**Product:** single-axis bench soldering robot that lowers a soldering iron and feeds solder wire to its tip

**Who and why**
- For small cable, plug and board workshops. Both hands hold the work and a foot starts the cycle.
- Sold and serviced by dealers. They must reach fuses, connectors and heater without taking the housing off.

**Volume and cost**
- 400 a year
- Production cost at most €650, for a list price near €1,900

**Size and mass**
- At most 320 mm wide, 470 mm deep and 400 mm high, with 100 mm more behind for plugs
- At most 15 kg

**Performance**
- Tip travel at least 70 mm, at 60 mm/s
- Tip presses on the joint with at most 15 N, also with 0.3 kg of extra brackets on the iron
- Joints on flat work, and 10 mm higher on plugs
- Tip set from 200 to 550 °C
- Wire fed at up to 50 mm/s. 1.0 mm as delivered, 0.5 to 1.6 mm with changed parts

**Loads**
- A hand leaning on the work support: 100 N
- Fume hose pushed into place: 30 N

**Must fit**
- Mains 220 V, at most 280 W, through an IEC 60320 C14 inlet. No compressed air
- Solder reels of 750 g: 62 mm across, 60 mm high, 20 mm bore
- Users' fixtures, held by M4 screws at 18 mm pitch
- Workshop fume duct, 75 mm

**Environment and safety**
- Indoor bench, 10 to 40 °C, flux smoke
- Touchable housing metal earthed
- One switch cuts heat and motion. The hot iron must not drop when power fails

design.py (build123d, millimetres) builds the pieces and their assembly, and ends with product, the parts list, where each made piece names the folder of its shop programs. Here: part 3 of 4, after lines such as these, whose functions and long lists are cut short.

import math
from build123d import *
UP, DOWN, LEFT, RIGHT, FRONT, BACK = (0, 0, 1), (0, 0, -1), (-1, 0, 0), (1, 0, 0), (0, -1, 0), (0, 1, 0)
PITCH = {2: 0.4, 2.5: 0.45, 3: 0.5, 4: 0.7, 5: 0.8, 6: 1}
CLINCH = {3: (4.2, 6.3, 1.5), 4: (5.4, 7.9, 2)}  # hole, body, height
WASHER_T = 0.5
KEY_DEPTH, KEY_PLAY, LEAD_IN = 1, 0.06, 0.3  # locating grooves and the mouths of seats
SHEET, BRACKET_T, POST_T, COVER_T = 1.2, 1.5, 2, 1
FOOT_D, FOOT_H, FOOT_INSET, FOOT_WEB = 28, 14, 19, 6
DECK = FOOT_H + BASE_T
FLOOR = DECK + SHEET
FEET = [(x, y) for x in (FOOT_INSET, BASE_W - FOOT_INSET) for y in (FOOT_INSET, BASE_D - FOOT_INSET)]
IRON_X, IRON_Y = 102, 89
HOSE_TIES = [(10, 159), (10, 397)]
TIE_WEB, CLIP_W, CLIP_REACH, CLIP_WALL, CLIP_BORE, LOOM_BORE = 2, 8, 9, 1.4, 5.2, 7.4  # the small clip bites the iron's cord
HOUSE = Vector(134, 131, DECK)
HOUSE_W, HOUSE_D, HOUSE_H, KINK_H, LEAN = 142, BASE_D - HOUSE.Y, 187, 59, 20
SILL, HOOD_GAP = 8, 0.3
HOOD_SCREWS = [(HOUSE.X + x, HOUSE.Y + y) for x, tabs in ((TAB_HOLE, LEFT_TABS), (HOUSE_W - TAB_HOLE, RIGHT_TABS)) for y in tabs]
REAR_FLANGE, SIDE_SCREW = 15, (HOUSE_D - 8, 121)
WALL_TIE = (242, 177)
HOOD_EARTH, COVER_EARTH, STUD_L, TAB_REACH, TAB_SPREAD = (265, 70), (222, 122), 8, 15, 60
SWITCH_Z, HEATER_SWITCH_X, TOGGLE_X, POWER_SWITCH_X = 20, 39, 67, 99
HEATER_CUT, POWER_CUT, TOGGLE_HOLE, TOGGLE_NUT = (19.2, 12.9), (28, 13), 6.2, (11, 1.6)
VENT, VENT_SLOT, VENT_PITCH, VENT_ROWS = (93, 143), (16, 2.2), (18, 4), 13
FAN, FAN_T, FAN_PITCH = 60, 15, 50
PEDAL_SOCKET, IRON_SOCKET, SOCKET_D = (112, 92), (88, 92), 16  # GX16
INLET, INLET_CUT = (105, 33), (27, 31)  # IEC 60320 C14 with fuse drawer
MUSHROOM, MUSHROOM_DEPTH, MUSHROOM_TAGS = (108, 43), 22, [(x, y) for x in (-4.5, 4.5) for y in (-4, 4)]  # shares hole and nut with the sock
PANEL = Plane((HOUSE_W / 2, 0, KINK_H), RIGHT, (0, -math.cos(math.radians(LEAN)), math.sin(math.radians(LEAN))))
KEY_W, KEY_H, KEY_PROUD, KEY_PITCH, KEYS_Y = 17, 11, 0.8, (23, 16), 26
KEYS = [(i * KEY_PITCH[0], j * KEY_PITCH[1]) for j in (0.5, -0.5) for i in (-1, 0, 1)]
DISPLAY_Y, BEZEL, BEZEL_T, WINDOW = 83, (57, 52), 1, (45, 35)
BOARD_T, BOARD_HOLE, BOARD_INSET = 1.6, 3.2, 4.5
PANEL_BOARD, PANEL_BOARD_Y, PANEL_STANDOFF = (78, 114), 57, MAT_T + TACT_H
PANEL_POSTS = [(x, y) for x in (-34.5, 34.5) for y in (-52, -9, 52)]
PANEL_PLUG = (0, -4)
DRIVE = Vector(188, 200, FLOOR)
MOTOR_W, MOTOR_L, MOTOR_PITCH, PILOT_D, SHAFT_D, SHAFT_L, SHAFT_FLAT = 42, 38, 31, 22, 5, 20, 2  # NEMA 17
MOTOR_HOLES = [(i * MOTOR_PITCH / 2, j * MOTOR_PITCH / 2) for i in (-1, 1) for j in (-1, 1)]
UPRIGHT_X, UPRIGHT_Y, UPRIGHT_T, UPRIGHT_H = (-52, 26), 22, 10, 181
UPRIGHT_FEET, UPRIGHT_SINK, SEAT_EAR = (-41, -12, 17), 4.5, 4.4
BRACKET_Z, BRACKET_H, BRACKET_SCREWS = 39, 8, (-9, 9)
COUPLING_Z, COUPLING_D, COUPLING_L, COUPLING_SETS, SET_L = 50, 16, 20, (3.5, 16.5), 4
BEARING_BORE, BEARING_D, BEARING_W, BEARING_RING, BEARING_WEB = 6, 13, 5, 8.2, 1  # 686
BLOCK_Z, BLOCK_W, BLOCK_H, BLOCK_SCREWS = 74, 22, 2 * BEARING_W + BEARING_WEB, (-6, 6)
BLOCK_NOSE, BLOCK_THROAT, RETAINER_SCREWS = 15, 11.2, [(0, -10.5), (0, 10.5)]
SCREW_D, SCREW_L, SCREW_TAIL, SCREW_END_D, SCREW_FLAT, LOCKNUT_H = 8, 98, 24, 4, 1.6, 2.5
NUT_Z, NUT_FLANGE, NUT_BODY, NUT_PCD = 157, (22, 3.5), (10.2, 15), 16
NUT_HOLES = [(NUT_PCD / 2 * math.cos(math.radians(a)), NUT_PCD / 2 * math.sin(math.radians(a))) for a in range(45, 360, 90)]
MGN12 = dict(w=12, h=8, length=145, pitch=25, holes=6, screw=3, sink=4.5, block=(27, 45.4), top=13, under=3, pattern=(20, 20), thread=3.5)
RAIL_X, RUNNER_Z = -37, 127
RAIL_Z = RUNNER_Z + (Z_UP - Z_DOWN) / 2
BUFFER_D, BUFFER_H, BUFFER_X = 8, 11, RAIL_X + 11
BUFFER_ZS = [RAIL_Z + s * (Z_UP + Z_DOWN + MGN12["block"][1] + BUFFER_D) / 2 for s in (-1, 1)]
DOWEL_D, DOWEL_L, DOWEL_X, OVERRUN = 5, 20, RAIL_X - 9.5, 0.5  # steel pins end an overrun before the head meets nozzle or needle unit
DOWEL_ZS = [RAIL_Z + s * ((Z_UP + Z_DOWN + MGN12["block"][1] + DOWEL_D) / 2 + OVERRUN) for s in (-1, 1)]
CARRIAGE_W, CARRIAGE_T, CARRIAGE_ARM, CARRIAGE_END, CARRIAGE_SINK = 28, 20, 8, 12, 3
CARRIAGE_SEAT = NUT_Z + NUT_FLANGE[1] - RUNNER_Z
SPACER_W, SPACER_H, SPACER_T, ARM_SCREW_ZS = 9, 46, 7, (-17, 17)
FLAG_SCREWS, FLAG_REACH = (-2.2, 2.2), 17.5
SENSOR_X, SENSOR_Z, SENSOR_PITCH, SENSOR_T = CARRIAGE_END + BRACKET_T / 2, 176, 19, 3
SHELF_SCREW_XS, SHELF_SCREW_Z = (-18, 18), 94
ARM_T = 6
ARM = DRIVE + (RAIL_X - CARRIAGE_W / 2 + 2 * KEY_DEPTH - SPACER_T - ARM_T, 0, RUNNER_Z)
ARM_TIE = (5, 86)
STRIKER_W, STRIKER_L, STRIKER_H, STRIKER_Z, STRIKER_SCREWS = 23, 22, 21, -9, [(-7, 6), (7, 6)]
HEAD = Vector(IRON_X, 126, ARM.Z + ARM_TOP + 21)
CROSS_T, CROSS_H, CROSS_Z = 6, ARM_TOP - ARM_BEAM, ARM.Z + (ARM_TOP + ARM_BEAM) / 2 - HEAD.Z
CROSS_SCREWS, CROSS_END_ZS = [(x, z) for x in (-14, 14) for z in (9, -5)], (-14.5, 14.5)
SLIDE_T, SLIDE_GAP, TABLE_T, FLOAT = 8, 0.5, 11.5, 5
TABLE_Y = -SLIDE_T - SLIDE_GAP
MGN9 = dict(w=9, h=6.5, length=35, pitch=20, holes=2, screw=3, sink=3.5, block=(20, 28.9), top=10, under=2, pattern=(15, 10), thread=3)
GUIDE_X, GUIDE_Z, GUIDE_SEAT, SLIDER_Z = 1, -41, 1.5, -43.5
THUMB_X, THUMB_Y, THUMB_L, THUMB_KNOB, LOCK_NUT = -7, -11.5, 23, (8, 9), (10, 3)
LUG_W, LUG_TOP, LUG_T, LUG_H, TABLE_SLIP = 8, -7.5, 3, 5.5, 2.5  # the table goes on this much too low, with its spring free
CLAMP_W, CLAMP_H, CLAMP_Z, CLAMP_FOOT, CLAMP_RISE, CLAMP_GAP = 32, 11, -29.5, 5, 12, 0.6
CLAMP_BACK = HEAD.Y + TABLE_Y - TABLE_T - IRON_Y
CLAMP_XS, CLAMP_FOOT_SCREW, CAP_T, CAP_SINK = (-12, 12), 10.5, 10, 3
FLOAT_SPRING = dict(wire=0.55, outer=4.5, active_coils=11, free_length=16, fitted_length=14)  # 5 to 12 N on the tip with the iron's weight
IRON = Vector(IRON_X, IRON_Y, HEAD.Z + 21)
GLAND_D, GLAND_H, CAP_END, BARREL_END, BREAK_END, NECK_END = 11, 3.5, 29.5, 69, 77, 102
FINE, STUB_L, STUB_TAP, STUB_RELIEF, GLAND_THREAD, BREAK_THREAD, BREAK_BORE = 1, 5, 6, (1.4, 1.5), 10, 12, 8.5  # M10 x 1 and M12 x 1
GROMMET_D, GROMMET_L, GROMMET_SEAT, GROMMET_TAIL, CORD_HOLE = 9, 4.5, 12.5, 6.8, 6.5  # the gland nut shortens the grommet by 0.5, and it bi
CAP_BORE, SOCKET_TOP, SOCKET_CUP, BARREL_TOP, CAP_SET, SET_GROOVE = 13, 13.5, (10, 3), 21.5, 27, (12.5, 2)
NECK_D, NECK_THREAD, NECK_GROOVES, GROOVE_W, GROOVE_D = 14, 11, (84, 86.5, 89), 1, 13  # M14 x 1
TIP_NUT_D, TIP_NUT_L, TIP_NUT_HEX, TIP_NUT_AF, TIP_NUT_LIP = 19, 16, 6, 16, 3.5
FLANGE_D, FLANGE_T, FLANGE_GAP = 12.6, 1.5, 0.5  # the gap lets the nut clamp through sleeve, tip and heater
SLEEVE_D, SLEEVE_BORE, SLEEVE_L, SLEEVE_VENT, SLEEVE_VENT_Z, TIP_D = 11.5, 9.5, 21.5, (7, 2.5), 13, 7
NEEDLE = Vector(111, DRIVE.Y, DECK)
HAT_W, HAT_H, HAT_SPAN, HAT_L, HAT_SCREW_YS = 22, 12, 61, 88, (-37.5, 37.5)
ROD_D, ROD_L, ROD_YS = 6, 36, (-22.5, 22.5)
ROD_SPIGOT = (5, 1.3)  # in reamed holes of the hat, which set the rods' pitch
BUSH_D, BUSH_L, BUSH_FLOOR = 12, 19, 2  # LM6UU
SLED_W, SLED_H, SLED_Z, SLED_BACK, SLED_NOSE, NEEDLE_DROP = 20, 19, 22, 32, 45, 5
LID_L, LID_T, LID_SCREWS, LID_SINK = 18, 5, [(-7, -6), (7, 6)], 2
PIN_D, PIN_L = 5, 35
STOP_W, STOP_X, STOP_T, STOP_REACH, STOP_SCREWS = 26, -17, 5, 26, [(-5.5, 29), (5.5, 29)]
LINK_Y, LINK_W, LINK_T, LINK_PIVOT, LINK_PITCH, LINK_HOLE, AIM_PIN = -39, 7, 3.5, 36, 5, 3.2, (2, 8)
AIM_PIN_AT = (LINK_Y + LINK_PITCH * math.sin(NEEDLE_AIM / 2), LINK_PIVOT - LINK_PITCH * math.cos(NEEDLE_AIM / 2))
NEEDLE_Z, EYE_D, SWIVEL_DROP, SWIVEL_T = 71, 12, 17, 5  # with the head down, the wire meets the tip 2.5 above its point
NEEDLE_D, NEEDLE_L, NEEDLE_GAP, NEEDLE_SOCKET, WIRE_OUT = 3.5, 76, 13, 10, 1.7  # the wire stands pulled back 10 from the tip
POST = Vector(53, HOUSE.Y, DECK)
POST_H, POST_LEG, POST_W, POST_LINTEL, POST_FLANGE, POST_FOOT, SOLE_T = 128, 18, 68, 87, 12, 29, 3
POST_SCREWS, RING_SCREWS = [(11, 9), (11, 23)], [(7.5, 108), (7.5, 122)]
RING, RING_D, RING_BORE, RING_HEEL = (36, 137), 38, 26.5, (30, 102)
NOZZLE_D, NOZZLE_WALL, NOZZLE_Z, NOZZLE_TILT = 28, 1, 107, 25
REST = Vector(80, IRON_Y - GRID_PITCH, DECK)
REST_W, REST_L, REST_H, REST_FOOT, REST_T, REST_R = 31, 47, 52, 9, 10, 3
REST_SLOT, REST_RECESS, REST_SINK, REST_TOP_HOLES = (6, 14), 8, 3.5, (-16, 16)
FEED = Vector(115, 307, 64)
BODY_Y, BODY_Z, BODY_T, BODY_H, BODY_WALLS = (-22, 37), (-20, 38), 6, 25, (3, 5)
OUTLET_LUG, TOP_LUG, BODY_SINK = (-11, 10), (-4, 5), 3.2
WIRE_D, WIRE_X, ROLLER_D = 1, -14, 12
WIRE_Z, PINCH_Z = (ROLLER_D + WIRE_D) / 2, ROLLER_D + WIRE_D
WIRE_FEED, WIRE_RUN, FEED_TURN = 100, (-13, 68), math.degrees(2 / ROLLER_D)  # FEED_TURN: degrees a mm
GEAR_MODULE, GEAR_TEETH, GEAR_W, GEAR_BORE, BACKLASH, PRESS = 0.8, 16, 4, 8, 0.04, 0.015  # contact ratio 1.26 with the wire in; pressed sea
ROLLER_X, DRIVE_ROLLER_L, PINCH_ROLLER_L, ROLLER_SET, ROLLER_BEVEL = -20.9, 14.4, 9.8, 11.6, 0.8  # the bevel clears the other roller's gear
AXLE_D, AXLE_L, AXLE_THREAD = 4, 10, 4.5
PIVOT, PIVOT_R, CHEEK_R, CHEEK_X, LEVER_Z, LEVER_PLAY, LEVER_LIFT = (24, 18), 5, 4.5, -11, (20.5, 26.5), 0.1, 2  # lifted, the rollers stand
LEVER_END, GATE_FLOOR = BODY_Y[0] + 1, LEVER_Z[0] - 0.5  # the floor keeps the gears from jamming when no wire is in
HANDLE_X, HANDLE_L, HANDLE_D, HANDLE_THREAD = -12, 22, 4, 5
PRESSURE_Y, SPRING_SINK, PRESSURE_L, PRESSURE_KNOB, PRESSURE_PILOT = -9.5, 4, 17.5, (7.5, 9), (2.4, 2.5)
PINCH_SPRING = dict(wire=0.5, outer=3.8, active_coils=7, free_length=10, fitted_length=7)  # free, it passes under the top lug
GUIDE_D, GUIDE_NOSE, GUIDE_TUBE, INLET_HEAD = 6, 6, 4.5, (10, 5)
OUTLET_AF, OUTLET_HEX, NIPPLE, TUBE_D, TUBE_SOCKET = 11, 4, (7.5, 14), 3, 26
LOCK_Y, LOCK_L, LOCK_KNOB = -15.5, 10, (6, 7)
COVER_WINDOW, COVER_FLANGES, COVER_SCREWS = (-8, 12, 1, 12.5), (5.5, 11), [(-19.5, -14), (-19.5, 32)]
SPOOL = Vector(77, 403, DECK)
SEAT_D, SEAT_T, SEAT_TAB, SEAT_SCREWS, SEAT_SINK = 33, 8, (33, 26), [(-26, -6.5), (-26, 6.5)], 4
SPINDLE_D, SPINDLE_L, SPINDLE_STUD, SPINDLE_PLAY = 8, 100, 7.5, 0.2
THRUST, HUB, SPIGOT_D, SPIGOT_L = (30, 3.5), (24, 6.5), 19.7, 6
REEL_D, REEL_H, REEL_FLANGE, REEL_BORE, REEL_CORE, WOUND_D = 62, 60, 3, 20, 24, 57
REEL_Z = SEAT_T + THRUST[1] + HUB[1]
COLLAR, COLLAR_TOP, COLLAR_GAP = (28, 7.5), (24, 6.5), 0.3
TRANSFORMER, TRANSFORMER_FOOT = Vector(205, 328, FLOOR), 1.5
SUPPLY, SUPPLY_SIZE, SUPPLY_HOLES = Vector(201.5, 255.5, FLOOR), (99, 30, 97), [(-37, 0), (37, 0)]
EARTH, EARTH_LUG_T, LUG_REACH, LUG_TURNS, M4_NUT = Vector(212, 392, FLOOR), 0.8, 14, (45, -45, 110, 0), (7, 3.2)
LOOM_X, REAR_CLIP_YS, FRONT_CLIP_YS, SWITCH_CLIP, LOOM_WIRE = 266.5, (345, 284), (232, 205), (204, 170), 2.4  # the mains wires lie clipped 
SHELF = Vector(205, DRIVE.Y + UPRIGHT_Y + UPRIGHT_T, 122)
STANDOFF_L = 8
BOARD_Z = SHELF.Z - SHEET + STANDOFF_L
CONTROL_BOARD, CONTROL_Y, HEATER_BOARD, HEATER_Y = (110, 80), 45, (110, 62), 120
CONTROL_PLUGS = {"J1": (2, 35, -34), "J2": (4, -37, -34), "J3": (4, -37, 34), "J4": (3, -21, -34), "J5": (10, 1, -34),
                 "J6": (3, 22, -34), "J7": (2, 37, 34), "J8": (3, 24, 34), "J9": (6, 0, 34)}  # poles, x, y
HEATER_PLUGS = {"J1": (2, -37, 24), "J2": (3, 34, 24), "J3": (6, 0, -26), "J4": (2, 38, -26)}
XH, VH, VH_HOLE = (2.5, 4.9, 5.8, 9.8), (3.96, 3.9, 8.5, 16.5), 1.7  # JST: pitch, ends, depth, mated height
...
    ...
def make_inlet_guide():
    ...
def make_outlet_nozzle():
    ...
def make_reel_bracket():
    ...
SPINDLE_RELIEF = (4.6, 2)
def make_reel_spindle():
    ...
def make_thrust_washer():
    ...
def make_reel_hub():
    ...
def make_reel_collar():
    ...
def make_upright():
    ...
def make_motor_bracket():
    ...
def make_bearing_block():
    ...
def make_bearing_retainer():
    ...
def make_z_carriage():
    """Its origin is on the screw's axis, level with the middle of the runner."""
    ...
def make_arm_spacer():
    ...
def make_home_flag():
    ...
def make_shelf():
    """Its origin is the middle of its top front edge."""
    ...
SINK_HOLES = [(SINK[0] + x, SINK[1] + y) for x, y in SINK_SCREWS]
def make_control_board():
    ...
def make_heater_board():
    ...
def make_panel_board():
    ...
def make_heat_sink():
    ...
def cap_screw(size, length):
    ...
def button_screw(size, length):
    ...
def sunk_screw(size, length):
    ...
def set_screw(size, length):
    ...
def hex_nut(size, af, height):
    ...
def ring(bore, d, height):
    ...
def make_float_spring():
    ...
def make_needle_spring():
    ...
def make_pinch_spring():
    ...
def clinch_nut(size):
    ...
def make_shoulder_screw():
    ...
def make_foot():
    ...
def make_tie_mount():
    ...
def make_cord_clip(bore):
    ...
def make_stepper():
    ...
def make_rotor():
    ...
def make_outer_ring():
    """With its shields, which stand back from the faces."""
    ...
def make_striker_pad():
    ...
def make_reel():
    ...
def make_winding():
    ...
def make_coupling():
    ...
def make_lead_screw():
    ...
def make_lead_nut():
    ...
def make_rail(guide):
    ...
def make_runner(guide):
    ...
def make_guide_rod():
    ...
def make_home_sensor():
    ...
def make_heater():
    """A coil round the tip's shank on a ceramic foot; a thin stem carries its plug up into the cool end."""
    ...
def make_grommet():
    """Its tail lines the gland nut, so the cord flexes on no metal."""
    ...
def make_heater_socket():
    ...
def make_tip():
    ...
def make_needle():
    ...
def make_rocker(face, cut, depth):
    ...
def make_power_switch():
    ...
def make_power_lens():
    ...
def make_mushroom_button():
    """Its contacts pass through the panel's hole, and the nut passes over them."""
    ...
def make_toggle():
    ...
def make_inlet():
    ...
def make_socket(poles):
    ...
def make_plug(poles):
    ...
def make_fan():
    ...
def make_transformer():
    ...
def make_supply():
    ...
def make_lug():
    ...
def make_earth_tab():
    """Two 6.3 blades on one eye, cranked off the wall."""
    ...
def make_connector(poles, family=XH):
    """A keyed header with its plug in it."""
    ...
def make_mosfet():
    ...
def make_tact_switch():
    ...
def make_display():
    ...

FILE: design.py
def make_pedal_base():
    w, d = PEDAL_W / 2 - 2.3, PEDAL_L / 2 - 3.5
    with BuildPart() as part:
        with BuildSketch(across_z(2)):
            rect(-w, w, -d, d, 3)
        extrude(amount=9)
        block(-w, w, 10, d - 3, 2, 17)
        boss(UP, grid(42, 80), 12, 2)
        boss(RIGHT, [(-PEDAL_W / 2, *PEDAL_PIVOT)], 3, PEDAL_W)
        boss(BACK, [(0, d - 4, PEDAL_PIVOT[1])], 9, PEDAL_GLAND - d + 4)
    return part.part


def make_treadle():
    toe, crest, heel, half = 18, 12, 22, PEDAL_L / 2
    with BuildPart() as part:
        with BuildSketch(across_x(-PEDAL_W / 2)):
            outline((-half, 7), (half, 4), (half, heel), (crest, PEDAL_H, 40), (-half, toe))
        extrude(amount=PEDAL_W)
        fillet(part.edges().filter_by(Axis.Z), 5)
        fillet([e for e in part.edges() if e.bounding_box().min.Z > toe - 1 and (abs(e.center().X) > 1 or abs(e.center().Y) > half - 1)], 1.8)
        with BuildSketch(across_x(2 - PEDAL_W / 2)):
            outline((2 - half, 0), (half - 2, 0), (half - 2, heel - 2), (crest, PEDAL_H - 2.5), (2 - half, toe - 2.4))
        extrude(amount=PEDAL_W - 4, mode=Mode.SUBTRACT)
        block(-5.5, 5.5, half - 3, half, 0, 16, Mode.SUBTRACT)
        holes(LEFT, [(-PEDAL_W / 2, *PEDAL_PIVOT)], 3.1, PEDAL_W)
        with Locations(at((0, (crest - half) / 2, (toe + PEDAL_H) / 2), (0, toe - PEDAL_H, crest + half), RIGHT)):
            with GridLocations(5.4, 0, 10, 1):
                Box(2.6, 52, 1.8)
        with Locations(at((0, (crest + half) / 2, (heel + PEDAL_H) / 2), (0, PEDAL_H - heel, half - crest), RIGHT)):
            with GridLocations(0, 5, 1, 6):
                Box(51, 2.4, 1.6)
    return part.part


def make_hose():
    start = ADAPTER - ADAPTER_WAY * ADAPTER_NECK
    path = Spline(start, start - ADAPTER_WAY * 6, *HOSE_PATH, CUFF - CUFF_WAY * 6, CUFF)
    steps = 2 * round(path.length / HOSE_PITCH)
    planes, across = [], Vector(UP)
    for k in range(steps + 1):
        way = {0: -ADAPTER_WAY, steps: CUFF_WAY}.get(k) or path.tangent_at(k / steps)
        planes.append(Plane(path.position_at(k / steps) - ADAPTER, way.cross(across), way))
    ribs = [Wire.make_circle((HOSE_ROOT if k % 2 else HOSE_D) / 2, plane) for k, plane in enumerate(planes)]
    bore = [Wire.make_circle(HOSE_BORE / 2, plane) for plane in planes[:-3:6] + planes[-1:]]
    walls = [Face.make_surface_from_curves(a.edge(), b.edge()) for rings in (ribs, bore) for a, b in zip(rings, rings[1:])]
    return Solid(Shell(walls + [Face(ribs[k], [bore[k]]) for k in (0, -1)]))


def make_adapter():
    with BuildPart() as part:
        turned((HOSE_BORE, -ADAPTER_NECK), (HOSE_D + 4, -ADAPTER_NECK), (HOSE_D + 4, 0), (ADAPTER_D - 4, 0, 3), (ADAPTER_D, ADAPTER_L), (ADAPTER_D - 4, ADAPTER_L),
               (ADAPTER_D - 8, 2), (HOSE_D + 1, 2), (HOSE_D, 14), (HOSE_BORE, 14))
        with Locations((0, 0, 5)):
            with PolarLocations(24.5, 4, 20):
                Box(26, 1.6, 8)
    return part.part


# ---------------------------------------------------------------- assembly

if __name__ == "__main__":
    panel = Pos(HOUSE) * PANEL.location
    panel_board = panel * Pos(0, PANEL_BOARD_Y, -SHEET - PANEL_STANDOFF - BOARD_T)
    control_top, heater_top = (Vector(SHELF.X, SHELF.Y + y, BOARD_Z + BOARD_T) for y in (CONTROL_Y, HEATER_Y))
    upright, runner = DRIVE + (0, UPRIGHT_Y, 0), DRIVE + (0, 0, RUNNER_Z)
    rail, guide = upright + (RAIL_X, KEY_DEPTH, RAIL_Z), HEAD + (GUIDE_X, GUIDE_SEAT - SLIDE_T, GUIDE_Z)
    flag = runner + (CARRIAGE_END, 0, CARRIAGE_SEAT + CARRIAGE_ARM / 2)
    table, clamp = HEAD + (0, TABLE_Y, 0), Vector(IRON_X, IRON_Y, HEAD.Z + CLAMP_Z)
    thumb, heater_seat = HEAD + (THUMB_X, THUMB_Y, 0), IRON - (0, 0, NECK_END + FLANGE_T)
    float_seat, sleeve = thumb + (0, 0, LUG_TOP - LUG_T - FLOAT_SPRING["fitted_length"]), heater_seat - (0, 0, FLANGE_GAP)
    sled, eye = NEEDLE + (0, 0, SLED_Z), Vector(IRON_X, NEEDLE.Y + LINK_Y, DECK + NEEDLE_Z)
    swivel, needle_tip = eye - (0, LINK_W / 2, 0), Vector(IRON_X, IRON_Y + NEEDLE_GAP, eye.Z)
    link_pivot = NEEDLE + (-SLED_W / 2, LINK_Y, LINK_PIVOT)
    pivot, nip = FEED + (-BODY_T, *PIVOT), FEED + (WIRE_X, 0, WIRE_Z)
    nipple = nip + (0, BODY_Y[0] - OUTLET_HEX - NIPPLE[1], 0)
    drive_roller, pinch_roller = FEED + (ROLLER_X, 0, 0), FEED + (ROLLER_X, 0, PINCH_Z)
    pinch_seat = FEED + (HANDLE_X, PRESSURE_Y, LEVER_Z[1] - SPRING_SINK)
    pinch_top = pinch_seat + (0, 0, PINCH_SPRING["fitted_length"])
    collar = SPOOL + (0, 0, REEL_Z + REEL_H + COLLAR_GAP)
    pedal, nozzle = Pos(PEDAL) * Rot(0, 0, PEDAL_TURN), Pos(IRON_X, POST.Y, DECK + NOZZLE_Z) * Rot(NOZZLE_TILT, 0, 0)
    right_wall = HOUSE + (HOUSE_W, 0, 0)
    hood_earth, cover_earth = at(right_wall + (-SHEET, *HOOD_EARTH), LEFT, FRONT), at(right_wall + (0, *COVER_EARTH), LEFT, FRONT)
    arm_clip, wall_clip = at(ARM + (0, *ARM_TIE), LEFT, UP), at(HOUSE + (0, *WALL_TIE), LEFT, DOWN)
    rear_clips, front_clips = ([Pos(LOOM_X - CLIP_REACH, y, FLOOR) for y in ys] for ys in (REAR_CLIP_YS, FRONT_CLIP_YS))
    switch_clip = at((*CLIP_BOLTS[-1], FLOOR), UP, BACK)
    # The inlet's earth lies lowest, on bare metal, under a nut of its own
    lugs = [Pos(EARTH + (0, 0, k * EARTH_LUG_T + bool(k) * (WASHER_T + M4_NUT[1]))) * Rot(0, 0, turn) for k, turn in enumerate(LUG_TURNS)] + [cover_earth]
    earth_seats = [place * Pos(0, 0, EARTH_LUG_T) for place in (lugs[0], lugs[3], hood_earth, cover_earth)]
    transformer_seats = [Pos(*p, FLOOR + TRANSFORMER_FOOT) for p in TRANSFORMER_BOLTS]
    heater_switch, toggle, power_switch = (at(HOUSE + (x, 0, SWITCH_Z), FRONT, way) for x, way in ((HEATER_SWITCH_X, RIGHT), (TOGGLE_X, UP), (POWER_SWITCH_X, RIGHT)))
    stop_button = at(HOUSE + (MUSHROOM[0], 0, MUSHROOM[1]), FRONT, RIGHT)
    inlet, pedal_socket, iron_socket = (at(HOUSE + (x, HOUSE_D, z), BACK, LEFT) for x, z in (INLET, PEDAL_SOCKET, IRON_SOCKET))
    fan = at(HOUSE + (VENT[0], HOUSE_D - SHEET, VENT[1]), FRONT, RIGHT)
    z_motor, feed_motor = Pos(DRIVE + (0, 0, BRACKET_Z)), at(FEED + (SHEET, 0, 0), LEFT, UP)
    control = {ref: Pos(control_top + (x, y, 0)) for ref, (_, x, y) in CONTROL_PLUGS.items()}
    heating = {ref: Pos(heater_top + (x, y, 0)) for ref, (_, x, y) in HEATER_PLUGS.items()}
    panel_plug = panel_board * at(PANEL_PLUG, DOWN, RIGHT)
    sides = ((0, LEFT), (HOUSE_W, RIGHT))

    m2x5, m2x8 = (cap_screw(2, n) for n in (5, 8))
    m3x6, m3x8, m3x12, m3x20 = (cap_screw(3, n) for n in (6, 8, 12, 20))
    m4x8, m4x10, m4x12, m4x16, m4x20 = (cap_screw(4, n) for n in (8, 10, 12, 16, 20))
    m5x16, button3, button4, sunk3, grub = cap_screw(5, 16), button_screw(3, 6), button_screw(4, 10), sunk_screw(3, 12), set_screw(3, SET_L)
    washer, m4_nut, clinch3, clinch4 = ring(3.2, 7, WASHER_T), hex_nut(4, *M4_NUT), clinch_nut(3), clinch_nut(4)
    standoff, weld_post, fan_stud, socket_nut = ring(3, CLINCH[3][0], STANDOFF_L), ring(3, 6, PANEL_STANDOFF), ring(0, 4, 20), hex_nut(SOCKET_D, 19, 3)
    inner_ring, outer_ring, lock_washer = ring(BEARING_BORE, BEARING_RING, BEARING_W), make_outer_ring(), ring(4.3, 8, WASHER_T)
    foot, tie_mount, cord_clip, lug, tact, mosfet = make_foot(), make_tie_mount(), make_cord_clip(CLIP_BORE), make_lug(), make_tact_switch(), make_mosfet()
    stepper, rotor, gear, shoulder_screw, lock_screw = make_stepper(), make_rotor(), make_feed_gear(), make_shoulder_screw(), make_lock_screw()
    rod, bushing, bushing_cap, needle_spring = make_guide_rod(), round_piece(disc_profile(BUSH_D, BUSH_L), ROD_D + 0.04), make_bushing_cap(), make_needle_spring()
    loom_clip, earth_stud, dowel, table_screw = make_cord_clip(LOOM_BORE), ring(0, 4, STUD_L), round_piece(disc_profile(DOWEL_D, DOWEL_L, 0.5)), sunk_screw(3, 6)
    xh = {poles: make_connector(poles) for poles in (2, 3, 4, 6, 10)}

    assembly = Compound(children=[
        Pos(0, 0, FOOT_H) * make_base_plate(),  # Base plate-1
        *[Pos(*p, FOOT_H) * foot for p in FEET],  # Foot
        *[at((*p, FOOT_H - FOOT_WEB), DOWN) * m4x10 for p in FEET],  # Foot screw
        *[Pos(*p, DECK) * tie_mount for p in HOSE_TIES],  # Tie mount
        *[Pos(*p, DECK + TIE_WEB) * button3 for p in HOSE_TIES],  # Tie screw
        Pos(REST) * make_work_rest(),  # Work rest-1

        *[Pos(*p, DECK + REST_FOOT - REST_SINK) * m4x10 for p in REST_BOLTS],  # Rest screw

        Pos(HOUSE) * make_chassis(),  # Chassis-1
        Pos(HOUSE) * make_hood_top(),  # Hood top-1
        Pos(HOUSE) * make_left_side(),  # Left side-1
        Pos(right_wall) * make_right_side(),  # Right side-1
        Pos(right_wall) * make_service_cover(),  # Service cover-1
        *[at(right_wall + (-SHEET, *p), LEFT) * clinch3 for p in SERVICE_SCREWS],  # Service nut
        *[at(right_wall + (SHEET, *p), RIGHT) * button3 for p in SERVICE_SCREWS],  # Service screw
        *[Pos(*p, FLOOR + SHEET) * clinch4 for p in HOOD_SCREWS],  # Hood nut
        *[at((*p, FOOT_H), DOWN) * button4 for p in HOOD_SCREWS],  # Hood screw
        *[at(HOUSE + (x, *SIDE_SCREW), -Vector(way)) * Pos(0, 0, 2 * SHEET + HOOD_GAP) * clinch3 for x, way in sides],  # Flange nut
        *[at(HOUSE + (x, *SIDE_SCREW), way) * button3 for x, way in sides],  # Side screw
        at(HOUSE + (SHEET, *WALL_TIE), RIGHT) * clinch3,  # Clip nut-1
        *[place * cord_clip for place in (arm_clip, wall_clip, *rear_clips, switch_clip)],  # Cord clip
        *[place * Pos(0, 0, TIE_WEB) * button3 for place in (arm_clip, wall_clip)],  # Clip screw
        *[place * loom_clip for place in front_clips],  # Loom clip
        *[Pos(*p, FLOOR + TIE_WEB) * m3x8 for p in CLIP_BOLTS],  # Loom screw

        panel * Pos(0, DISPLAY_Y, 0) * make_bezel(),  # Bezel-1
        panel * Pos(0, KEYS_Y, -SHEET) * make_keypad(),  # Keypad-1
        panel_board * make_panel_board(),  # Panel board-1
        panel_board * Pos(0, DISPLAY_Y - PANEL_BOARD_Y, BOARD_T) * make_display(),  # Display-1
        *[panel_board * Pos(x, y + KEYS_Y - PANEL_BOARD_Y, BOARD_T) * tact for x, y in KEYS],  # Key switch
        *[panel_board * Pos(*p, BOARD_T) * weld_post for p in PANEL_POSTS],  # Weld standoff
        *[panel_board * at(p, DOWN) * button3 for p in PANEL_POSTS],  # Panel screw
        panel_plug * xh[10],  # Panel connector-1
        heater_switch * make_rocker((21, 15), HEATER_CUT, 11),  # Heater switch-1
        toggle * make_toggle(),  # Feed toggle-1
        toggle * round_piece(disc_profile(*TOGGLE_NUT), 6),  # Toggle nut-1
        power_switch * make_power_switch(),  # Power switch-1
        power_switch * make_power_lens(),  # Power lens-1
        stop_button * make_mushroom_button(),  # Mushroom button-1

        inlet * make_inlet(),  # Mains inlet-1
        pedal_socket * make_socket(2),  # Pedal socket-1
        iron_socket * make_socket(6),  # Iron socket-1
        *[place * at((0, 0, -SHEET), DOWN, BACK) * socket_nut for place in (pedal_socket, iron_socket, stop_button)],  # Socket nut
        iron_socket * Pos(0, 0, 2) * make_plug(6),  # Iron plug-1
        fan * make_fan(),  # Fan-1
        *[fan * Pos(*p) * fan_stud for p in grid(FAN_PITCH, FAN_PITCH)],  # Fan stud
        *[fan * Pos(*p, FAN_T) * m4_nut for p in grid(FAN_PITCH, FAN_PITCH)],  # Fan nut
        at((EARTH.X, EARTH.Y, FOOT_H), DOWN) * m4x16,  # Earth screw-1
        *[place * earth_stud for place in (hood_earth, cover_earth)],  # Earth stud
        hood_earth * make_earth_tab(),  # Earth tab-1
        *[place * lug for place in lugs],  # Earth lug
        *[place * lock_washer for place in earth_seats + transformer_seats],  # Lock washer
        *[place * Pos(0, 0, WASHER_T) * m4_nut for place in earth_seats],  # Earth nut
        Pos(TRANSFORMER) * make_transformer(),  # Transformer-1
        *[place * Pos(0, 0, WASHER_T) * m4x8 for place in transformer_seats],  # Transformer screw
        Pos(SUPPLY) * make_supply(),  # Power supply-1
        *[at((*p, FOOT_H), DOWN) * m3x8 for p in SUPPLY_BOLTS],  # Supply screw
        Pos(SHELF) * make_shelf(),  # Shelf-1
        *[Pos(*p, FLOOR + SHEET) * m4x8 for p in SHELF_BOLTS],  # Shelf foot screw
        *[at(upright + (x, UPRIGHT_T + SHEET, SHELF_SCREW_Z), BACK) * clinch4 for x in SHELF_SCREW_XS],  # Shelf nut
        *[at(upright + (x, 0, SHELF_SCREW_Z), FRONT) * m4x16 for x in SHELF_SCREW_XS],  # Shelf lip screw
        *[Pos(SHELF + (*p, -SHEET)) * standoff for p in SHELF_POSTS],  # Standoff
        *[Pos(*p, BOARD_Z + BOARD_T) * button3 for p in plan(SHELF, SHELF_POSTS)],  # Board screw
        Pos(control_top - (0, 0, BOARD_T)) * make_control_board(),  # Control board-1
        *[place * xh[2] for place in (control["J1"], control["J7"], heating["J4"])],  # Connector 2
        *[control[ref] * xh[3] for ref in ("J4", "J6", "J8")],  # Connector 3
        *[control[ref] * xh[4] for ref in ("J2", "J3")],  # Connector 4
        *[place * xh[6] for place in (control["J9"], heating["J3"])],  # Connector 6
        control["J5"] * xh[10],  # Connector 10-1
        Pos(heater_top - (0, 0, BOARD_T)) * make_heater_board(),  # Heater board-1
        heating["J1"] * make_connector(2, VH),  # Power connector-1
        heating["J2"] * make_connector(3, VH),  # Iron connector-1
        Pos(heater_top + (*SINK, 0)) * make_heat_sink(),  # Heat sink-1
        *[at(heater_top + (*p, -BOARD_T), DOWN) * button3 for p in SINK_HOLES],  # Sink screw
        *[Pos(heater_top + (SINK[0] + x, SINK[1], 0)) * mosfet for x in FET_XS],  # Mosfet
        *[at(heater_top + (SINK[0] + x, SINK[1] - FET_T, FET_HOLE_Z), FRONT) * m3x8 for x in FET_XS],  # Mosfet screw

        Pos(upright) * make_upright(),  # Upright-1
        *[at((*p, FOOT_H), DOWN) * m5x16 for p in UPRIGHT_BOLTS],  # Upright screw
        Pos(rail) * make_rail(MGN12),  # Z rail-1
        *[at(rail + (0, MGN12["sink"] - MGN12["h"], z), FRONT) * m3x8 for z in rail_holes(MGN12)],  # Z rail screw
        Pos(rail + (0, 0, RUNNER_Z - RAIL_Z)) * make_runner(MGN12),  # Z runner-1
        *[at(upright + (BUFFER_X, 0, z), FRONT) * round_piece([(3, -6), (3, 0), (BUFFER_D, 0), (BUFFER_D, BUFFER_H)]) for z in BUFFER_ZS],  # Buffer
        *[at(upright + (DOWEL_X, UPRIGHT_T, z), FRONT) * dowel for z in DOWEL_ZS],  # Stop pin
        z_motor * make_motor_bracket(),  # Motor bracket-1
        Pos(DRIVE + (0, 0, BLOCK_Z)) * make_bearing_block(),  # Bearing block-1
        *[at(upright + (x, UPRIGHT_T - UPRIGHT_SINK, z), BACK) * m4x12 for x, z in UPRIGHT_SCREWS],  # Block screw
        *[place * stepper for place in (z_motor, feed_motor)],  # Stepper motor
        *[place * rotor for place in (z_motor, feed_motor)],  # Stepper rotor
        *[z_motor * Pos(*p, BRACKET_H) * m3x12 for p in MOTOR_HOLES],  # Z motor screw
        Pos(DRIVE + (0, 0, COUPLING_Z)) * make_coupling(),  # Coupling-1
        *[at(DRIVE + (flat + SET_L, 0, COUPLING_Z + z), RIGHT) * grub for flat, z in zip((SHAFT_FLAT, SCREW_FLAT), COUPLING_SETS)],  # Coupling screw
        *[Pos(DRIVE + (0, 0, BLOCK_Z + k * BEARING_W)) * inner_ring for k in (0, 1)],  # Inner ring
        *[Pos(DRIVE + (0, 0, BLOCK_Z + k * BEARING_W)) * outer_ring for k in (0, 1)],  # Outer ring
        Pos(DRIVE + (0, 0, BLOCK_Z - BRACKET_T)) * make_bearing_retainer(),  # Bearing retainer-1
        *[at(DRIVE + (*p, BLOCK_Z - BRACKET_T), DOWN) * button3 for p in RETAINER_SCREWS],  # Retainer screw
        Pos(DRIVE + (0, 0, BLOCK_Z + 2 * BEARING_W)) * make_lead_screw(),  # Lead screw-1
        Pos(DRIVE + (0, 0, BLOCK_Z - LOCKNUT_H)) * hex_nut(5, 8, LOCKNUT_H),  # Bearing nut-1
        Pos(DRIVE + (0, 0, NUT_Z)) * make_lead_nut(),  # Lead nut-1
        Pos(runner) * make_z_carriage(),  # Z carriage-1
        *[at(runner + (RAIL_X + x, CARRIAGE_SINK - CARRIAGE_T / 2, z), FRONT) * m3x20 for x, z in grid(*MGN12["pattern"])],  # Runner screw
        *[Pos(runner + (*p, CARRIAGE_SEAT + CARRIAGE_ARM)) * m3x12 for p in NUT_HOLES],  # Flange screw
        Pos(flag) * make_home_flag(),  # Home flag-1
        *[at(flag + (BRACKET_T, y, 0), RIGHT) * m2x5 for y in FLAG_SCREWS],  # Flag screw
        Pos(upright + (SENSOR_X, 0, SENSOR_Z)) * make_home_sensor(),  # Home sensor-1
        *[at(upright + (SENSOR_X + s * SENSOR_PITCH / 2, -SENSOR_T, SENSOR_Z), FRONT) * m3x8 for s in (-1, 1)],  # Sensor screw

        Pos(ARM + (ARM_T - KEY_DEPTH, 0, 0)) * make_arm_spacer(),  # Arm spacer-1
        Pos(ARM) * make_arm(),  # Arm-1
        *[at(ARM + (0, 0, z), LEFT) * m4x20 for z in ARM_SCREW_ZS],  # Arm screw
        Pos(ARM + (0, 0, STRIKER_Z)) * make_striker(),  # Striker-1
        *[at(ARM + (-BRACKET_T, *p), LEFT) * m3x6 for p in STRIKER_SCREWS],  # Striker screw
        Pos(NEEDLE.X, NEEDLE.Y, ARM.Z + STRIKER_Z) * make_striker_pad(),  # Striker pad-1
        Pos(HEAD + (0, 0, CROSS_Z)) * make_cross_plate(),  # Cross plate-1
        *[at((ARM.X + ARM_T, HEAD.Y + CROSS_T / 2, HEAD.Z + CROSS_Z + z), RIGHT) * sunk3 for z in CROSS_END_ZS],  # Cross screw
        Pos(HEAD) * make_slide_base(),  # Slide base-1
        *[at(HEAD + (x, CROSS_T, CROSS_Z + z), BACK) * sunk3 for x, z in CROSS_SCREWS],  # Slide screw
        Pos(guide) * make_rail(MGN9),  # Float rail-1
        *[at(guide + (0, MGN9["sink"] - MGN9["h"], z), FRONT) * m3x8 for z in rail_holes(MGN9)],  # Float rail screw
        Pos(guide + (0, 0, SLIDER_Z - GUIDE_Z)) * make_runner(MGN9),  # Float runner-1
        Pos(float_seat) * make_float_spring(),  # Float spring-1
        Pos(table) * make_slide_table(),  # Slide table-1
        *[at(table + (GUIDE_X + x, -TABLE_T, SLIDER_Z + z), FRONT) * table_screw for x, z in grid(*MGN9["pattern"])],  # Table screw
        Pos(thumb + (0, 0, LUG_TOP + THUMB_L)) * make_thumb_screw(),  # Thumb screw-1
        Pos(thumb) * make_lock_nut(),  # Lock nut-1
        Pos(clamp) * make_iron_clamp(),  # Iron clamp-1
        *[at(clamp + (x, CLAMP_BACK - CLAMP_FOOT, CLAMP_FOOT_SCREW), FRONT) * washer for x in CLAMP_XS],  # Clamp washer
        *[at(clamp + (x, CLAMP_BACK - CLAMP_FOOT - WASHER_T, CLAMP_FOOT_SCREW), FRONT) * m3x12 for x in CLAMP_XS],  # Clamp foot screw
        Pos(clamp) * make_clamp_cap(),  # Clamp cap-1
        *[at(clamp + (x, CAP_SINK - CAP_T, 0), FRONT) * m3x12 for x in CLAMP_XS],  # Clamp screw
        Pos(IRON) * make_iron_barrel(),  # Iron barrel-1
        Pos(IRON) * make_iron_cap(),  # Iron cap-1
        at(IRON - (0, SET_GROOVE[0] / 2 + 2, CAP_SET), FRONT) * set_screw(2, 2),  # Iron cap screw-1
        Pos(IRON) * make_gland_nut(),  # Gland nut-1
        Pos(IRON - (0, 0, GROMMET_SEAT)) * make_grommet(),  # Cord grommet-1
        Pos(IRON - (0, 0, BARREL_TOP)) * make_heater_socket(),  # Heater socket-1
        Pos(IRON) * make_heat_break(),  # Heat break-1
        Pos(IRON) * make_iron_neck(),  # Iron neck-1
        Pos(heater_seat) * make_heater(),  # Heater-1
        Pos(sleeve + (0, 0, FLANGE_T - SLEEVE_L)) * make_tip(),  # Tip-1
        Pos(sleeve) * make_tip_sleeve(),  # Tip sleeve-1
        Pos(sleeve - (0, 0, FLANGE_T + TIP_NUT_LIP)) * make_tip_nut(),  # Tip nut-1

        Pos(NEEDLE) * make_hat_bracket(),  # Hat bracket-1
        *[Pos(*p, DECK + BRACKET_T) * m3x6 for p in HAT_BOLTS],  # Hat screw
        *[Pos(NEEDLE + (0, y, HAT_H)) * rod for y in ROD_YS],  # Guide rod
        *[at(NEEDLE + (0, y, HAT_H - BRACKET_T - WASHER_T), DOWN) * m3x6 for y in ROD_YS],  # Rod foot screw
        *[Pos(NEEDLE + (0, y, z)) * washer for z in (HAT_H + ROD_L, HAT_H - BRACKET_T - WASHER_T) for y in ROD_YS],  # Rod washer
        *[Pos(NEEDLE + (0, y, HAT_H + ROD_L + WASHER_T)) * m3x6 for y in ROD_YS],  # Rod top screw
        *[Pos(NEEDLE + (0, y, HAT_H)) * needle_spring for y in ROD_YS],  # Needle spring
        Pos(sled) * make_needle_carriage(),  # Needle carriage-1
        *[Pos(sled + (0, y, BUSH_FLOOR)) * bushing for y in ROD_YS],  # Ball bushing
        *[Pos(sled + (0, y, SLED_H)) * bushing_cap for y in ROD_YS],  # Bushing cap
        *[Pos(sled + (x, y0 + y, SLED_H + LID_T - LID_SINK)) * m2x8 for y0 in ROD_YS for x, y in LID_SCREWS],  # Cap screw
        Pos(NEEDLE + (0, 0, HAT_H + NEEDLE_DROP)) * round_piece(disc_profile(PIN_D, PIN_L)),  # Push pin-1
        Pos(NEEDLE + (STOP_X, 0, 0)) * make_stop_stand(),  # Stop stand-1
        *[Pos(*p, DECK + BRACKET_T) * m3x6 for p in STAND_BOLTS],  # Stand screw
        Pos(sled + (STOP_X, 0, 0)) * make_stop_block(),  # Stop block-1
        *[at(NEEDLE + (STOP_X - BRACKET_T, *p), LEFT) * m3x6 for p in STOP_SCREWS],  # Stop screw
        Pos(eye) * make_needle_link(),  # Needle link-1
        at(link_pivot - (LINK_T, 0, 0), LEFT) * m3x8,  # Link screw-1
        at(NEEDLE + (0.5 - SLED_W / 2 - LINK_T, *AIM_PIN_AT), RIGHT) * round_piece(disc_profile(*AIM_PIN), 1.2),  # Aim pin-1
        Pos(swivel) * make_needle_clamp(),  # Needle clamp-1
        at(swivel - (0, SWIVEL_T, SWIVEL_DROP), FRONT) * m3x12,  # Swivel screw-1
        at(needle_tip, BACK) * make_needle(),  # Needle-1
        Pos(swivel + (0, -SWIVEL_T / 2, NEEDLE_D / 2 + SET_L)) * grub,  # Needle screw-1

        Pos(POST) * make_fume_post(),  # Fume post-1
        Pos(POST) * make_post_foot(),  # Post foot-1
        *[Pos(*p, DECK + SOLE_T) * washer for p in POST_BOLTS],  # Post washer
        *[Pos(*p, DECK + SOLE_T + WASHER_T) * m3x8 for p in POST_BOLTS],  # Post screw
        nozzle * make_fume_nozzle(),  # Fume nozzle-1
        Pos(POST + (0, *RING)) * make_hose_ring(),  # Hose ring-1
        *[at(POST + (-BRACKET_T, *p), LEFT) * m3x6 for p in RING_SCREWS],  # Ring screw
        *[at(POST + (POST_T, *p), RIGHT, UP) * hex_nut(3, 5.5, 2.4) for p in RING_SCREWS],  # Ring nut

        Pos(FEED) * make_feeder_tower(),  # Feeder tower-1
        *[Pos(*p, DECK + SHEET) * clinch4 for p in TOWER_BOLTS],  # Tower nut
        *[at((*p, FOOT_H), DOWN) * button4 for p in TOWER_BOLTS],  # Tower screw
        Pos(FEED) * make_feeder_body(),  # Feeder body-1
        *[at(FEED + (BODY_SINK - BODY_T, *p), LEFT) * m3x8 for p in MOTOR_HOLES],  # Feed motor screw
        at(drive_roller, RIGHT, UP) * make_drive_roller(),  # Drive roller-1
        Pos(drive_roller + (ROLLER_SET, 0, SHAFT_FLAT + 3)) * set_screw(3, 3),  # Roller screw-1
        at(pinch_roller, RIGHT, UP) * make_pinch_roller(),  # Pinch roller-1
        at(drive_roller, RIGHT, UP) * gear,  # Feed gear-1
        at(pinch_roller, RIGHT, UP) * Rot(0, 0, 180 / GEAR_TEETH) * gear,  # Feed gear-2
        Pos(pivot - (LEVER_PLAY, 0, 0)) * make_pinch_lever(),  # Pinch lever-1
        *[at(p, LEFT) * shoulder_screw for p in (pivot, FEED + (CHEEK_X, 0, PINCH_Z))],  # Shoulder screw
        at(FEED + (HANDLE_X, LEVER_END, sum(LEVER_Z) / 2), FRONT) * make_lever_handle(),  # Lever handle-1
        Pos(pinch_seat) * make_pinch_spring(),  # Pinch spring-1
        Pos(pinch_top + (0, 0, PRESSURE_L)) * make_pressure_screw(),  # Pressure screw-1
        at(nip + (0, BODY_Y[1], 0), BACK) * make_inlet_guide(),  # Inlet guide-1
        at(nip + (0, BODY_Y[0], 0), FRONT, UP) * make_outlet_nozzle(),  # Outlet nozzle-1
        at(nip + (TUBE_D / 2 + SET_L, BODY_Y[0] - OUTLET_HEX / 2, 0), RIGHT) * set_screw(2, SET_L),  # Tube screw-1
        at(nip + (0.025 - GUIDE_D / 2 - LOCK_L, LOCK_Y, 0), LEFT) * lock_screw,  # Lock screw-1
        Pos(FEED - (BODY_H + 2 * COVER_T, 0, 0)) * make_feeder_cover(),  # Feeder cover-1
        *[at(FEED + (x, BODY_Y[1] + COVER_T, z), BACK) * button3 for x, z in COVER_SCREWS],  # Cover screw
        at(nip + (0, WIRE_RUN[0], 0), BACK) * ring(0, WIRE_D, WIRE_RUN[1] - WIRE_RUN[0]),  # Solder wire-1

        Pos(SPOOL) * make_reel_bracket(),  # Reel bracket-1
        *[Pos(*p, DECK + SEAT_T - SEAT_SINK) * m4x8 for p in SEAT_BOLTS],  # Reel screw
        Pos(SPOOL + (0, 0, SEAT_T)) * make_reel_spindle(),  # Reel spindle-1
        Pos(SPOOL + (0, 0, SEAT_T)) * make_thrust_washer(),  # Thrust washer-1
        Pos(SPOOL + (0, 0, SEAT_T + THRUST[1])) * make_reel_hub(),  # Reel hub-1
        Pos(SPOOL + (0, 0, REEL_Z)) * make_reel(),  # Reel-1
        Pos(SPOOL + (0, 0, REEL_Z + REEL_FLANGE)) * make_winding(),  # Solder winding-1
        Pos(collar) * make_reel_collar(),  # Reel collar-1
        at(collar + (-SPINDLE_D / 2 - LOCK_L, 0, COLLAR[1] + COLLAR_TOP[1] / 2), LEFT) * lock_screw,  # Lock screw-2

        pedal * make_pedal_base(),  # Pedal base-1
        pedal * make_treadle(),  # Treadle-1
        at(PEDAL_PLUG, BACK, RIGHT) * make_plug(2),  # Pedal plug-1
        Pos(ADAPTER) * make_hose(),  # Fume hose-1
        at(ADAPTER, ADAPTER_WAY) * make_adapter(),  # Hose adapter-1
        at(CUFF, CUFF_WAY) * round_piece([(CUFF_TAPER[0], 0), (CUFF_TAPER[1], 12), (HOSE_D - 6, 14), (HOSE_D - 7, 26)], 14),  # Hose cuff-1
    ])

    # ------------------------------------------------------------ pieces

    GREY, SILVER, BLACK, WHITE = "#5f6062 paint", "aluminium", "black plastic", "white plastic"
    ALU, STEEL, STAINLESS, TURNED, TOUGH, BRASS = "aluminium 6061-T6", "steel DC01", "stainless steel 304", "stainless steel 303", "alloy steel 42CrMo4", "brass C360"

    def thread(male, d, start, end, pitch=None):
        return {"male": male, "d": d, "pitch": pitch or PITCH[d], "from": list(Vector(start)), "to": list(Vector(end))}

    def taps(d, points, way, depth):
        return [thread(False, d, p, Vector(p) - Vector(way) * depth) for p in points]

    def fine(male, d, z, length):
        return thread(male, d, (0, 0, z), (0, 0, z + length), FINE)

    def made(material, finish, *names, **more):
        return {name: {"folder": name.lower().replace(" ", "_"), "material": material, "finish": finish, **more} for name in names}

    def bought(what, *names, **more):
        return {name: {"bought": what, **more} for name in names}

    def each(name, count, first=1):
        return [f"{name}-{k}" for k in range(first, first + count)]

    STEPPER = "stepper motor NEMA 17, 42 x 38, 1.8 deg, 24 V 1.5 A, 0.4 N m"
    LEAD_SCREW = "lead screw Tr8 x 4 with machined end and bronze flange nut"
    SOLDER, HOSE = "reel of flux-cored solder wire 1.0 mm, 750 g", "corrugated fume hose 25 mm with cuff and 75 mm adapter"
    FOOT_SWITCH, POWER_SWITCH = "foot switch TFS-201 with return spring, 250 V 10 A", "illuminated two-pole rocker switch 250 V 16 A, snap-in"
    pieces = {
        **made("mild steel S235", GREY, "Base plate", "Fume nozzle"), **made("structural steel S355", GREY, "Post foot"),
        **made(STEEL, GREY, "Chassis", "Hood top", "Left side", "Right side", "Service cover", "Feeder tower", "Fume post"),
        **made("galvanised steel DX51D", "zinc steel", "Shelf"),
        **made(STAINLESS, "stainless steel", "Striker", "Hat bracket", "Stop stand", "Hose ring", "Feeder cover", "Home flag", "Bearing retainer"),
        **made(ALU, SILVER, "Upright", "Motor bracket", "Bearing block", "Z carriage", "Arm spacer", "Arm", "Cross plate", "Slide base", "Iron clamp", "Clamp cap",
               "Needle carriage", "Bushing cap", "Stop block", "Needle clamp", "Reel hub"),
        **made("aluminium 7075-T6", SILVER, "Needle link"),
        **made(ALU, "#2c2c2e anodised", "Work rest"),

        **made(ALU, SILVER, "Slide table", threads=taps(3, [(THUMB_X, THUMB_Y - TABLE_Y, 0)], UP, -LUG_TOP - TABLE_SLIP - 0.2)),
        **made(ALU, SILVER, "Feeder body", threads=taps(3, [(-BODY_H, LOCK_Y, WIRE_Z)], LEFT, 8) + taps(4, [(HANDLE_X, PRESSURE_Y, BODY_Z[1])], UP, TOP_LUG[1])),
        **made(ALU, SILVER, "Pinch lever", threads=taps(3, [(HANDLE_X + BODY_T + LEVER_PLAY, LEVER_END - PIVOT[0], sum(LEVER_Z) / 2 - PIVOT[1])], FRONT, HANDLE_THREAD + 1)),
        **made(ALU, SILVER, "Reel bracket", threads=taps(6, [(0, 0, SEAT_T)], UP, SEAT_T)),
        **made(ALU, SILVER, "Reel collar", threads=taps(3, [(-COLLAR_TOP[0] / 2, 0, COLLAR[1] + COLLAR_TOP[1] / 2)], LEFT, 8)),
        **made("free-cutting steel 11SMnPb30", "blackened steel", "Reel spindle", threads=[thread(True, 6, (0, 0, -SPINDLE_RELIEF[1]), (0, 0, -SPINDLE_STUD))]),
        **made(TOUGH, "nickel", "Thumb screw", threads=[thread(True, 3, (0, 0, -1), (0, 0, -THUMB_L))]),
        **made(TURNED, "stainless steel", "Lock screw", threads=[thread(True, 3, (0, 0, -1), (0, 0, -LOCK_L))]),
        **made(TURNED, "stainless steel", "Pressure screw", threads=[thread(True, 4, (0, 0, -1.5), (0, 0, -PRESSURE_L))]),
        **made(TOUGH, "nickel", "Lever handle", threads=[thread(True, 3, (0, 0, 0), (0, 0, -HANDLE_THREAD))]),
        **made(TURNED, "stainless steel", "Lock nut", threads=taps(3, [(0, 0, LOCK_NUT[1])], UP, LOCK_NUT[1])),
        **made(TURNED, "stainless steel", "Gland nut", threads=[fine(True, GLAND_THREAD, -GLAND_H, -STUB_L)]),
        **made(TURNED, "stainless steel", "Iron cap", threads=[fine(False, GLAND_THREAD, -GLAND_H, -STUB_TAP)]),
        **made(TURNED, "stainless steel", "Iron barrel", threads=[fine(False, BREAK_THREAD, -BARREL_END, STUB_TAP)]),
        **made(TURNED, "#d8b484 paint", "Heat break", threads=[fine(True, BREAK_THREAD, -BARREL_END, STUB_L), fine(True, BREAK_THREAD, -BREAK_END, -STUB_L)]),
        **made(TURNED, "stainless steel", "Iron neck", threads=[fine(False, BREAK_THREAD, -BREAK_END, -STUB_TAP), fine(True, NECK_D, -NECK_END, NECK_THREAD)]),
        **made(TURNED, "stainless steel", "Tip nut", threads=[thread(False, NECK_D, (0, 0, TIP_NUT_L), (0, 0, TIP_NUT_LIP + 2), 1)]),
        **made(TURNED, "stainless steel", "Tip sleeve", "Outlet nozzle"),
        **made(TOUGH, "blackened steel", "Drive roller", "Pinch roller"),
        **made(BRASS, "brass", "Feed gear", "Inlet guide"),
        **made("acetal (POM)", BLACK, "Thrust washer"),
        **made("spring steel", "steel", "Float spring", "Needle spring", "Pinch spring"),
        **made("acrylic", BLACK, "Bezel"),
        **made("silicone", "#7d8492 plastic", "Keypad"),
        **made("aluminium 6063-T6", "#2c2c2e anodised", "Heat sink"),
        **made("FR4", "green plastic", "Control board", "Heater board", "Panel board"),

        **bought("ISO4762 M2x5", "Flag screw"), **bought("ISO4762 M2x8", "Cap screw"), **bought("ISO4032 M3", "Ring nut"),
        **bought("ISO4762 M3x6", "Striker screw", "Hat screw", "Rod foot screw", "Rod top screw", "Stand screw", "Stop screw", "Ring screw"),
        **bought("ISO4762 M3x8", "Supply screw", "Mosfet screw", "Z rail screw", "Float rail screw", "Sensor screw", "Link screw", "Feed motor screw", "Post screw", "Loom screw"),
        **bought("ISO4762 M3x12", "Z motor screw", "Flange screw", "Clamp foot screw", "Clamp screw", "Swivel screw"),
        **bought("ISO4762 M3x20", "Runner screw"),
        **bought("ISO4762 M4x8", "Transformer screw", "Shelf foot screw", "Reel screw"),
        **bought("ISO4762 M4x10", "Foot screw", "Rest screw"), **bought("ISO4762 M4x12", "Block screw"), **bought("ISO4762 M4x16", "Earth screw", "Shelf lip screw"),
        **bought("ISO4762 M4x20", "Arm screw"), **bought("ISO4762 M5x16", "Upright screw"),
        **bought("ISO7380 M3x6", "Tie screw", "Side screw", "Clip screw", "Panel screw", "Board screw", "Sink screw", "Retainer screw", "Cover screw", "Service screw"),
        **bought("ISO7380 M4x10", "Hood screw", "Tower screw"), **bought("ISO10642 M3x12", "Cross screw", "Slide screw"), **bought("ISO10642 M3x6", "Table screw"),
        **bought("ISO4026 M3x4", "Coupling screw", "Needle screw"), **bought("ISO4026 M3x3", "Roller screw"), **bought("ISO4026 M2x4", "Tube screw"), **bought("ISO4026 M2x2", "Iron cap screw"),
        **bought("ISO4032 M4", "Fan nut", "Earth nut"), **bought("ISO4035 M5", "Bearing nut"), **bought("ISO7089 M3", "Clamp washer", "Rod washer", "Post washer"),
        **bought("CLINCH M3", "Flange nut", "Clip nut", "Service nut"), **bought("CLINCH M4", "Hood nut", "Tower nut", "Shelf nut"), **bought("STANDOFF M3x8", "Standoff"),
        **bought("ISO2338 5x20", "Stop pin"), **bought("spring pin ISO 8752, 2 x 8", "Aim pin", material="spring steel", finish="blackened steel"),
        **bought("grooved pin ISO 8740, 5 x 35", "Push pin", material="free-cutting steel 11SMnPb30", finish="zinc steel"), **bought("BEARING 686", "Inner ring", "Outer ring"),
        **bought("weld standoff M3 x 6", "Weld standoff", material="mild steel S235", finish="steel", threads=taps(3, [(0, 0, 0)], DOWN, PANEL_STANDOFF)),
        **bought("weld stud M4 x 20", "Fan stud", material="mild steel S235", finish="steel", threads=[thread(True, 4, (0, 0, 1), (0, 0, 20))]),
        **bought("weld stud M4 x 8", "Earth stud", material="mild steel S235", finish="steel", threads=[thread(True, 4, (0, 0, 0), (0, 0, STUD_L))]),
        **bought("shoulder screw 4 x 10, M3, hardened and ground", "Shoulder screw", finish="steel", threads=[thread(True, 3, (0, 0, 0), (0, 0, -AXLE_THREAD))]),
        **bought("rubber foot 28 x 14 with steel insert", "Foot", material="rubber", finish="black rubber"),
        **bought("rubber buffer 8 x 11 with M3 stud", "Buffer", material="rubber", finish="black rubber", threads=[thread(True, 3, (0, 0, 0), (0, 0, -6))]),
        **bought("push-in rubber bumper 7 mm", "Striker pad", material="rubber", finish="black rubber"),
        **bought("silicone grommet with tail, for a 5.5 cord", "Cord grommet", material="silicone", finish="black rubber"),
        **bought("nylon saddle for cable ties", "Tie mount", material="PA6", finish=WHITE),
        **bought("nylon cable clamp 5.2 mm", "Cord clip", material="PA6", finish=WHITE), **bought("nylon cable clamp 7.4 mm", "Loom clip", material="PA6", finish=WHITE),
        **bought(STEPPER, "Stepper motor", finish="black paint", grams=220, threads=taps(3, MOTOR_HOLES, UP, 5)),
        **bought(STEPPER, "Stepper rotor", finish="steel", grams=60),
        **bought("beam coupling 16 x 20, bores 5 and 4", "Coupling", finish=SILVER, grams=9, threads=taps(3, [(COUPLING_D / 2, 0, z) for z in COUPLING_SETS], RIGHT, 6)),
        **bought(LEAD_SCREW, "Lead screw", finish="steel", grams=38, threads=[thread(True, 5, (0, 0, LEAD_IN - 2 * BEARING_W), (0, 0, -2 * BEARING_W - LOCKNUT_H - 1))]),
        **bought(LEAD_SCREW, "Lead nut", finish="brass", grams=13, threads=taps(3, NUT_HOLES, DOWN, NUT_FLANGE[1])),
        **bought("linear guide rail MGN12 x 145", "Z rail", finish="steel", grams=94),
        **bought("linear guide rail MGN9 x 35", "Float rail", finish="steel", grams=13),
        **bought("linear guide ball carriage MGN12H", "Z runner", finish="steel", grams=54, threads=taps(3, [(x, -MGN12["top"], z) for x, z in grid(*MGN12["pattern"])], FRONT, MGN12["thread"])),
        **bought("linear guide ball carriage MGN9C", "Float runner", finish="steel", grams=16, threads=taps(3, [(x, -MGN9["top"], z) for x, z in grid(*MGN9["pattern"])], FRONT, MGN9["thread"])),
        **bought("hardened linear shaft 6 x 36, one end stepped to 5, both ends tapped M3", "Guide rod", finish="chrome", grams=7,
                 threads=taps(3, [(0, 0, -ROD_SPIGOT[1])], DOWN, 8) + taps(3, [(0, 0, ROD_L)], UP, 8)),
        **bought("linear ball bushing LM6UU", "Ball bushing", finish="steel", grams=8),
        **bought("plug-in high-frequency heater cartridge 36 V 150 W, 400 kHz, with type K thermocouple", "Heater", material="ceramic", finish="stainless steel", grams=14),
        **bought("ceramic socket for the cartridge, 5 poles, 5 A", "Heater socket", material="ceramic", finish=WHITE, grams=2),
        **bought("soldering tip, iron-plated copper", "Tip", material="copper", finish="blackened steel", grams=9),
        **bought("solder feed needle for 1.0 mm wire, crimped on its PTFE tube", "Needle", material=STAINLESS, finish="stainless steel"),
        **bought(SOLDER, "Reel", material="PP", finish="#22b532 plastic", grams=25),
        **bought(SOLDER, "Solder winding", finish="zinc steel", grams=750),
        **bought("flux-cored solder wire 1.0 mm", "Solder wire", finish="zinc steel", grams=0.4),
        **bought("colour TFT display module 2.2 inch, 5 V 0.4 W", "Display", finish="#ccd0ea plastic", grams=22),
        **bought("slotted optical switch OPB830W with leads, 5 V", "Home sensor", material="PC", finish=BLACK, grams=1),
        **bought("tactile switch 6 x 6 x 5", "Key switch", finish=BLACK, grams=0.3),
        **bought("SWITCH rocker", "Heater switch"),
        **bought("miniature toggle switch, on-off-on, sprung to the middle, 3 A", "Feed toggle", finish="chrome", grams=4, threads=[thread(True, 6, (0, 0, -SHEET), (0, 0, 5), 0.75)]),
        **bought("knurled panel nut M6 x 0.75", "Toggle nut", finish="chrome", grams=0.9, threads=[thread(False, 6, (0, 0, 0), (0, 0, TOGGLE_NUT[1]), 0.75)]),
        **bought(POWER_SWITCH, "Power switch", material="PA6", finish=BLACK, grams=9),
        **bought(POWER_SWITCH, "Power lens", material="PC", finish="#e8706e plastic", grams=1),
        **bought("emergency-stop button for a 16 mm hole, two-pole, 250 V 3 A, mushroom 30 mm, twist to release", "Mushroom button", material="PA6", finish="#c0281e plastic", grams=16,
                 threads=[thread(True, SOCKET_D, (0, 0, 0), (0, 0, -9), 1)]),
        **bought("mains inlet IEC C14 with fuse T2.5 A, 250 V, snap-in", "Mains inlet", material="PA6", finish=BLACK, grams=16),
        **bought("panel socket GX16, 2 poles", "Pedal socket", finish="chrome", grams=9, threads=[thread(True, SOCKET_D, (0, 0, 0), (0, 0, -9), 1)]),
        **bought("panel socket GX16, 6 poles, 5 A", "Iron socket", finish="chrome", grams=10, threads=[thread(True, SOCKET_D, (0, 0, z0), (0, 0, z1), 1) for z0, z1 in ((0, -9), (2, 7))]),
        **bought("panel nut M16 x 1", "Socket nut", finish="chrome", grams=3, threads=[thread(False, SOCKET_D, (0, 0, 0), (0, 0, 3), 1)]),
        **bought("cable plug GX16, 6 poles, 5 A", "Iron plug", finish="chrome", grams=18, threads=[thread(False, SOCKET_D, (0, 0, 0), (0, 0, 5), 1)]),
        **bought("cable plug GX16, 2 poles", "Pedal plug", finish="chrome", grams=17),
        **bought("fan 60 x 15, 24 V 2 W", "Fan", material="PBT-GF30", finish=BLACK, grams=38),
        **bought("toothed lock washer DIN 6798 A 4.3", "Lock washer", material="spring steel", finish="zinc steel"),
        **bought("crimp ring terminal M4", "Earth lug", material="copper", finish="zinc steel"),
        **bought("twin push-on tab 6.3 with M4 eye", "Earth tab", material="brass C260", finish="zinc steel"),
        **bought("transformer EI 96 x 44, 220 V to 42 V, 160 VA, with thermal fuse", "Transformer", finish="#b39a3c paint", grams=2700),
        **bought("enclosed power supply LRS-75-24, 220 V to 24 V 3.2 A", "Power supply", finish=SILVER, grams=250, threads=taps(3, SUPPLY_HOLES, DOWN, 5)),
        **bought("MOSFET IRFI540N, insulated TO-220, 100 V 20 A", "Mosfet", finish=BLACK, grams=2),
        **{name: {"bought": f"keyed connector JST {kind}, {poles} poles, header and plug", "material": "PA6", "finish": WHITE} for name, kind, poles in (
            *[(f"Connector {n}", "XH 3 A", n) for n in xh], ("Panel connector", "XH 3 A", 10), ("Power connector", "VH 10 A", 2), ("Iron connector", "VH 10 A", 3))},
        **bought(FOOT_SWITCH, "Pedal base", material="ABS", finish=BLACK, grams=70),
        **bought(FOOT_SWITCH, "Treadle", material="ABS", finish=BLACK, grams=30),
        **bought(HOSE, "Fume hose", material="PP", finish=BLACK, grams=130),
        **bought(HOSE, "Hose adapter", material="PP", finish=BLACK), **bought(HOSE, "Hose cuff", material="TPE", finish=BLACK),
    }

    # ------------------------------------------------------------ cables

    def end(place, point=(0, 0, 0), way=UP, body="frame"):
        """Where a lead leaves a part, and the way it leaves."""
        start = (place * Pos(point)).position
        return body, start, (place * Pos(Vector(point) + way)).position - start

    def lead(d, colour, first, *way):
        """A cable from one end to another, through points; a point in between may name its body and its direction."""
        *between, (body, last, out) = way
        stops = [first, *[p if isinstance(p[0], str) else ("frame", p) for p in between], (body, last, -Vector(out))]
        through = []
        for k, (body, point, *heading) in enumerate(stops):
            if not heading:
                heading = [(Vector(stops[k + 1][1]) - Vector(point)).normalized() + (Vector(point) - Vector(stops[k - 1][1])).normalized()]
            through.append([body, list(Vector(point)), list(Vector(heading[0]).normalized())])
        return {"d": d, "finish": colour, "through": through}

    def plug(place, family=XH, x=0):
        return end(place, (x, 0, family[3]))
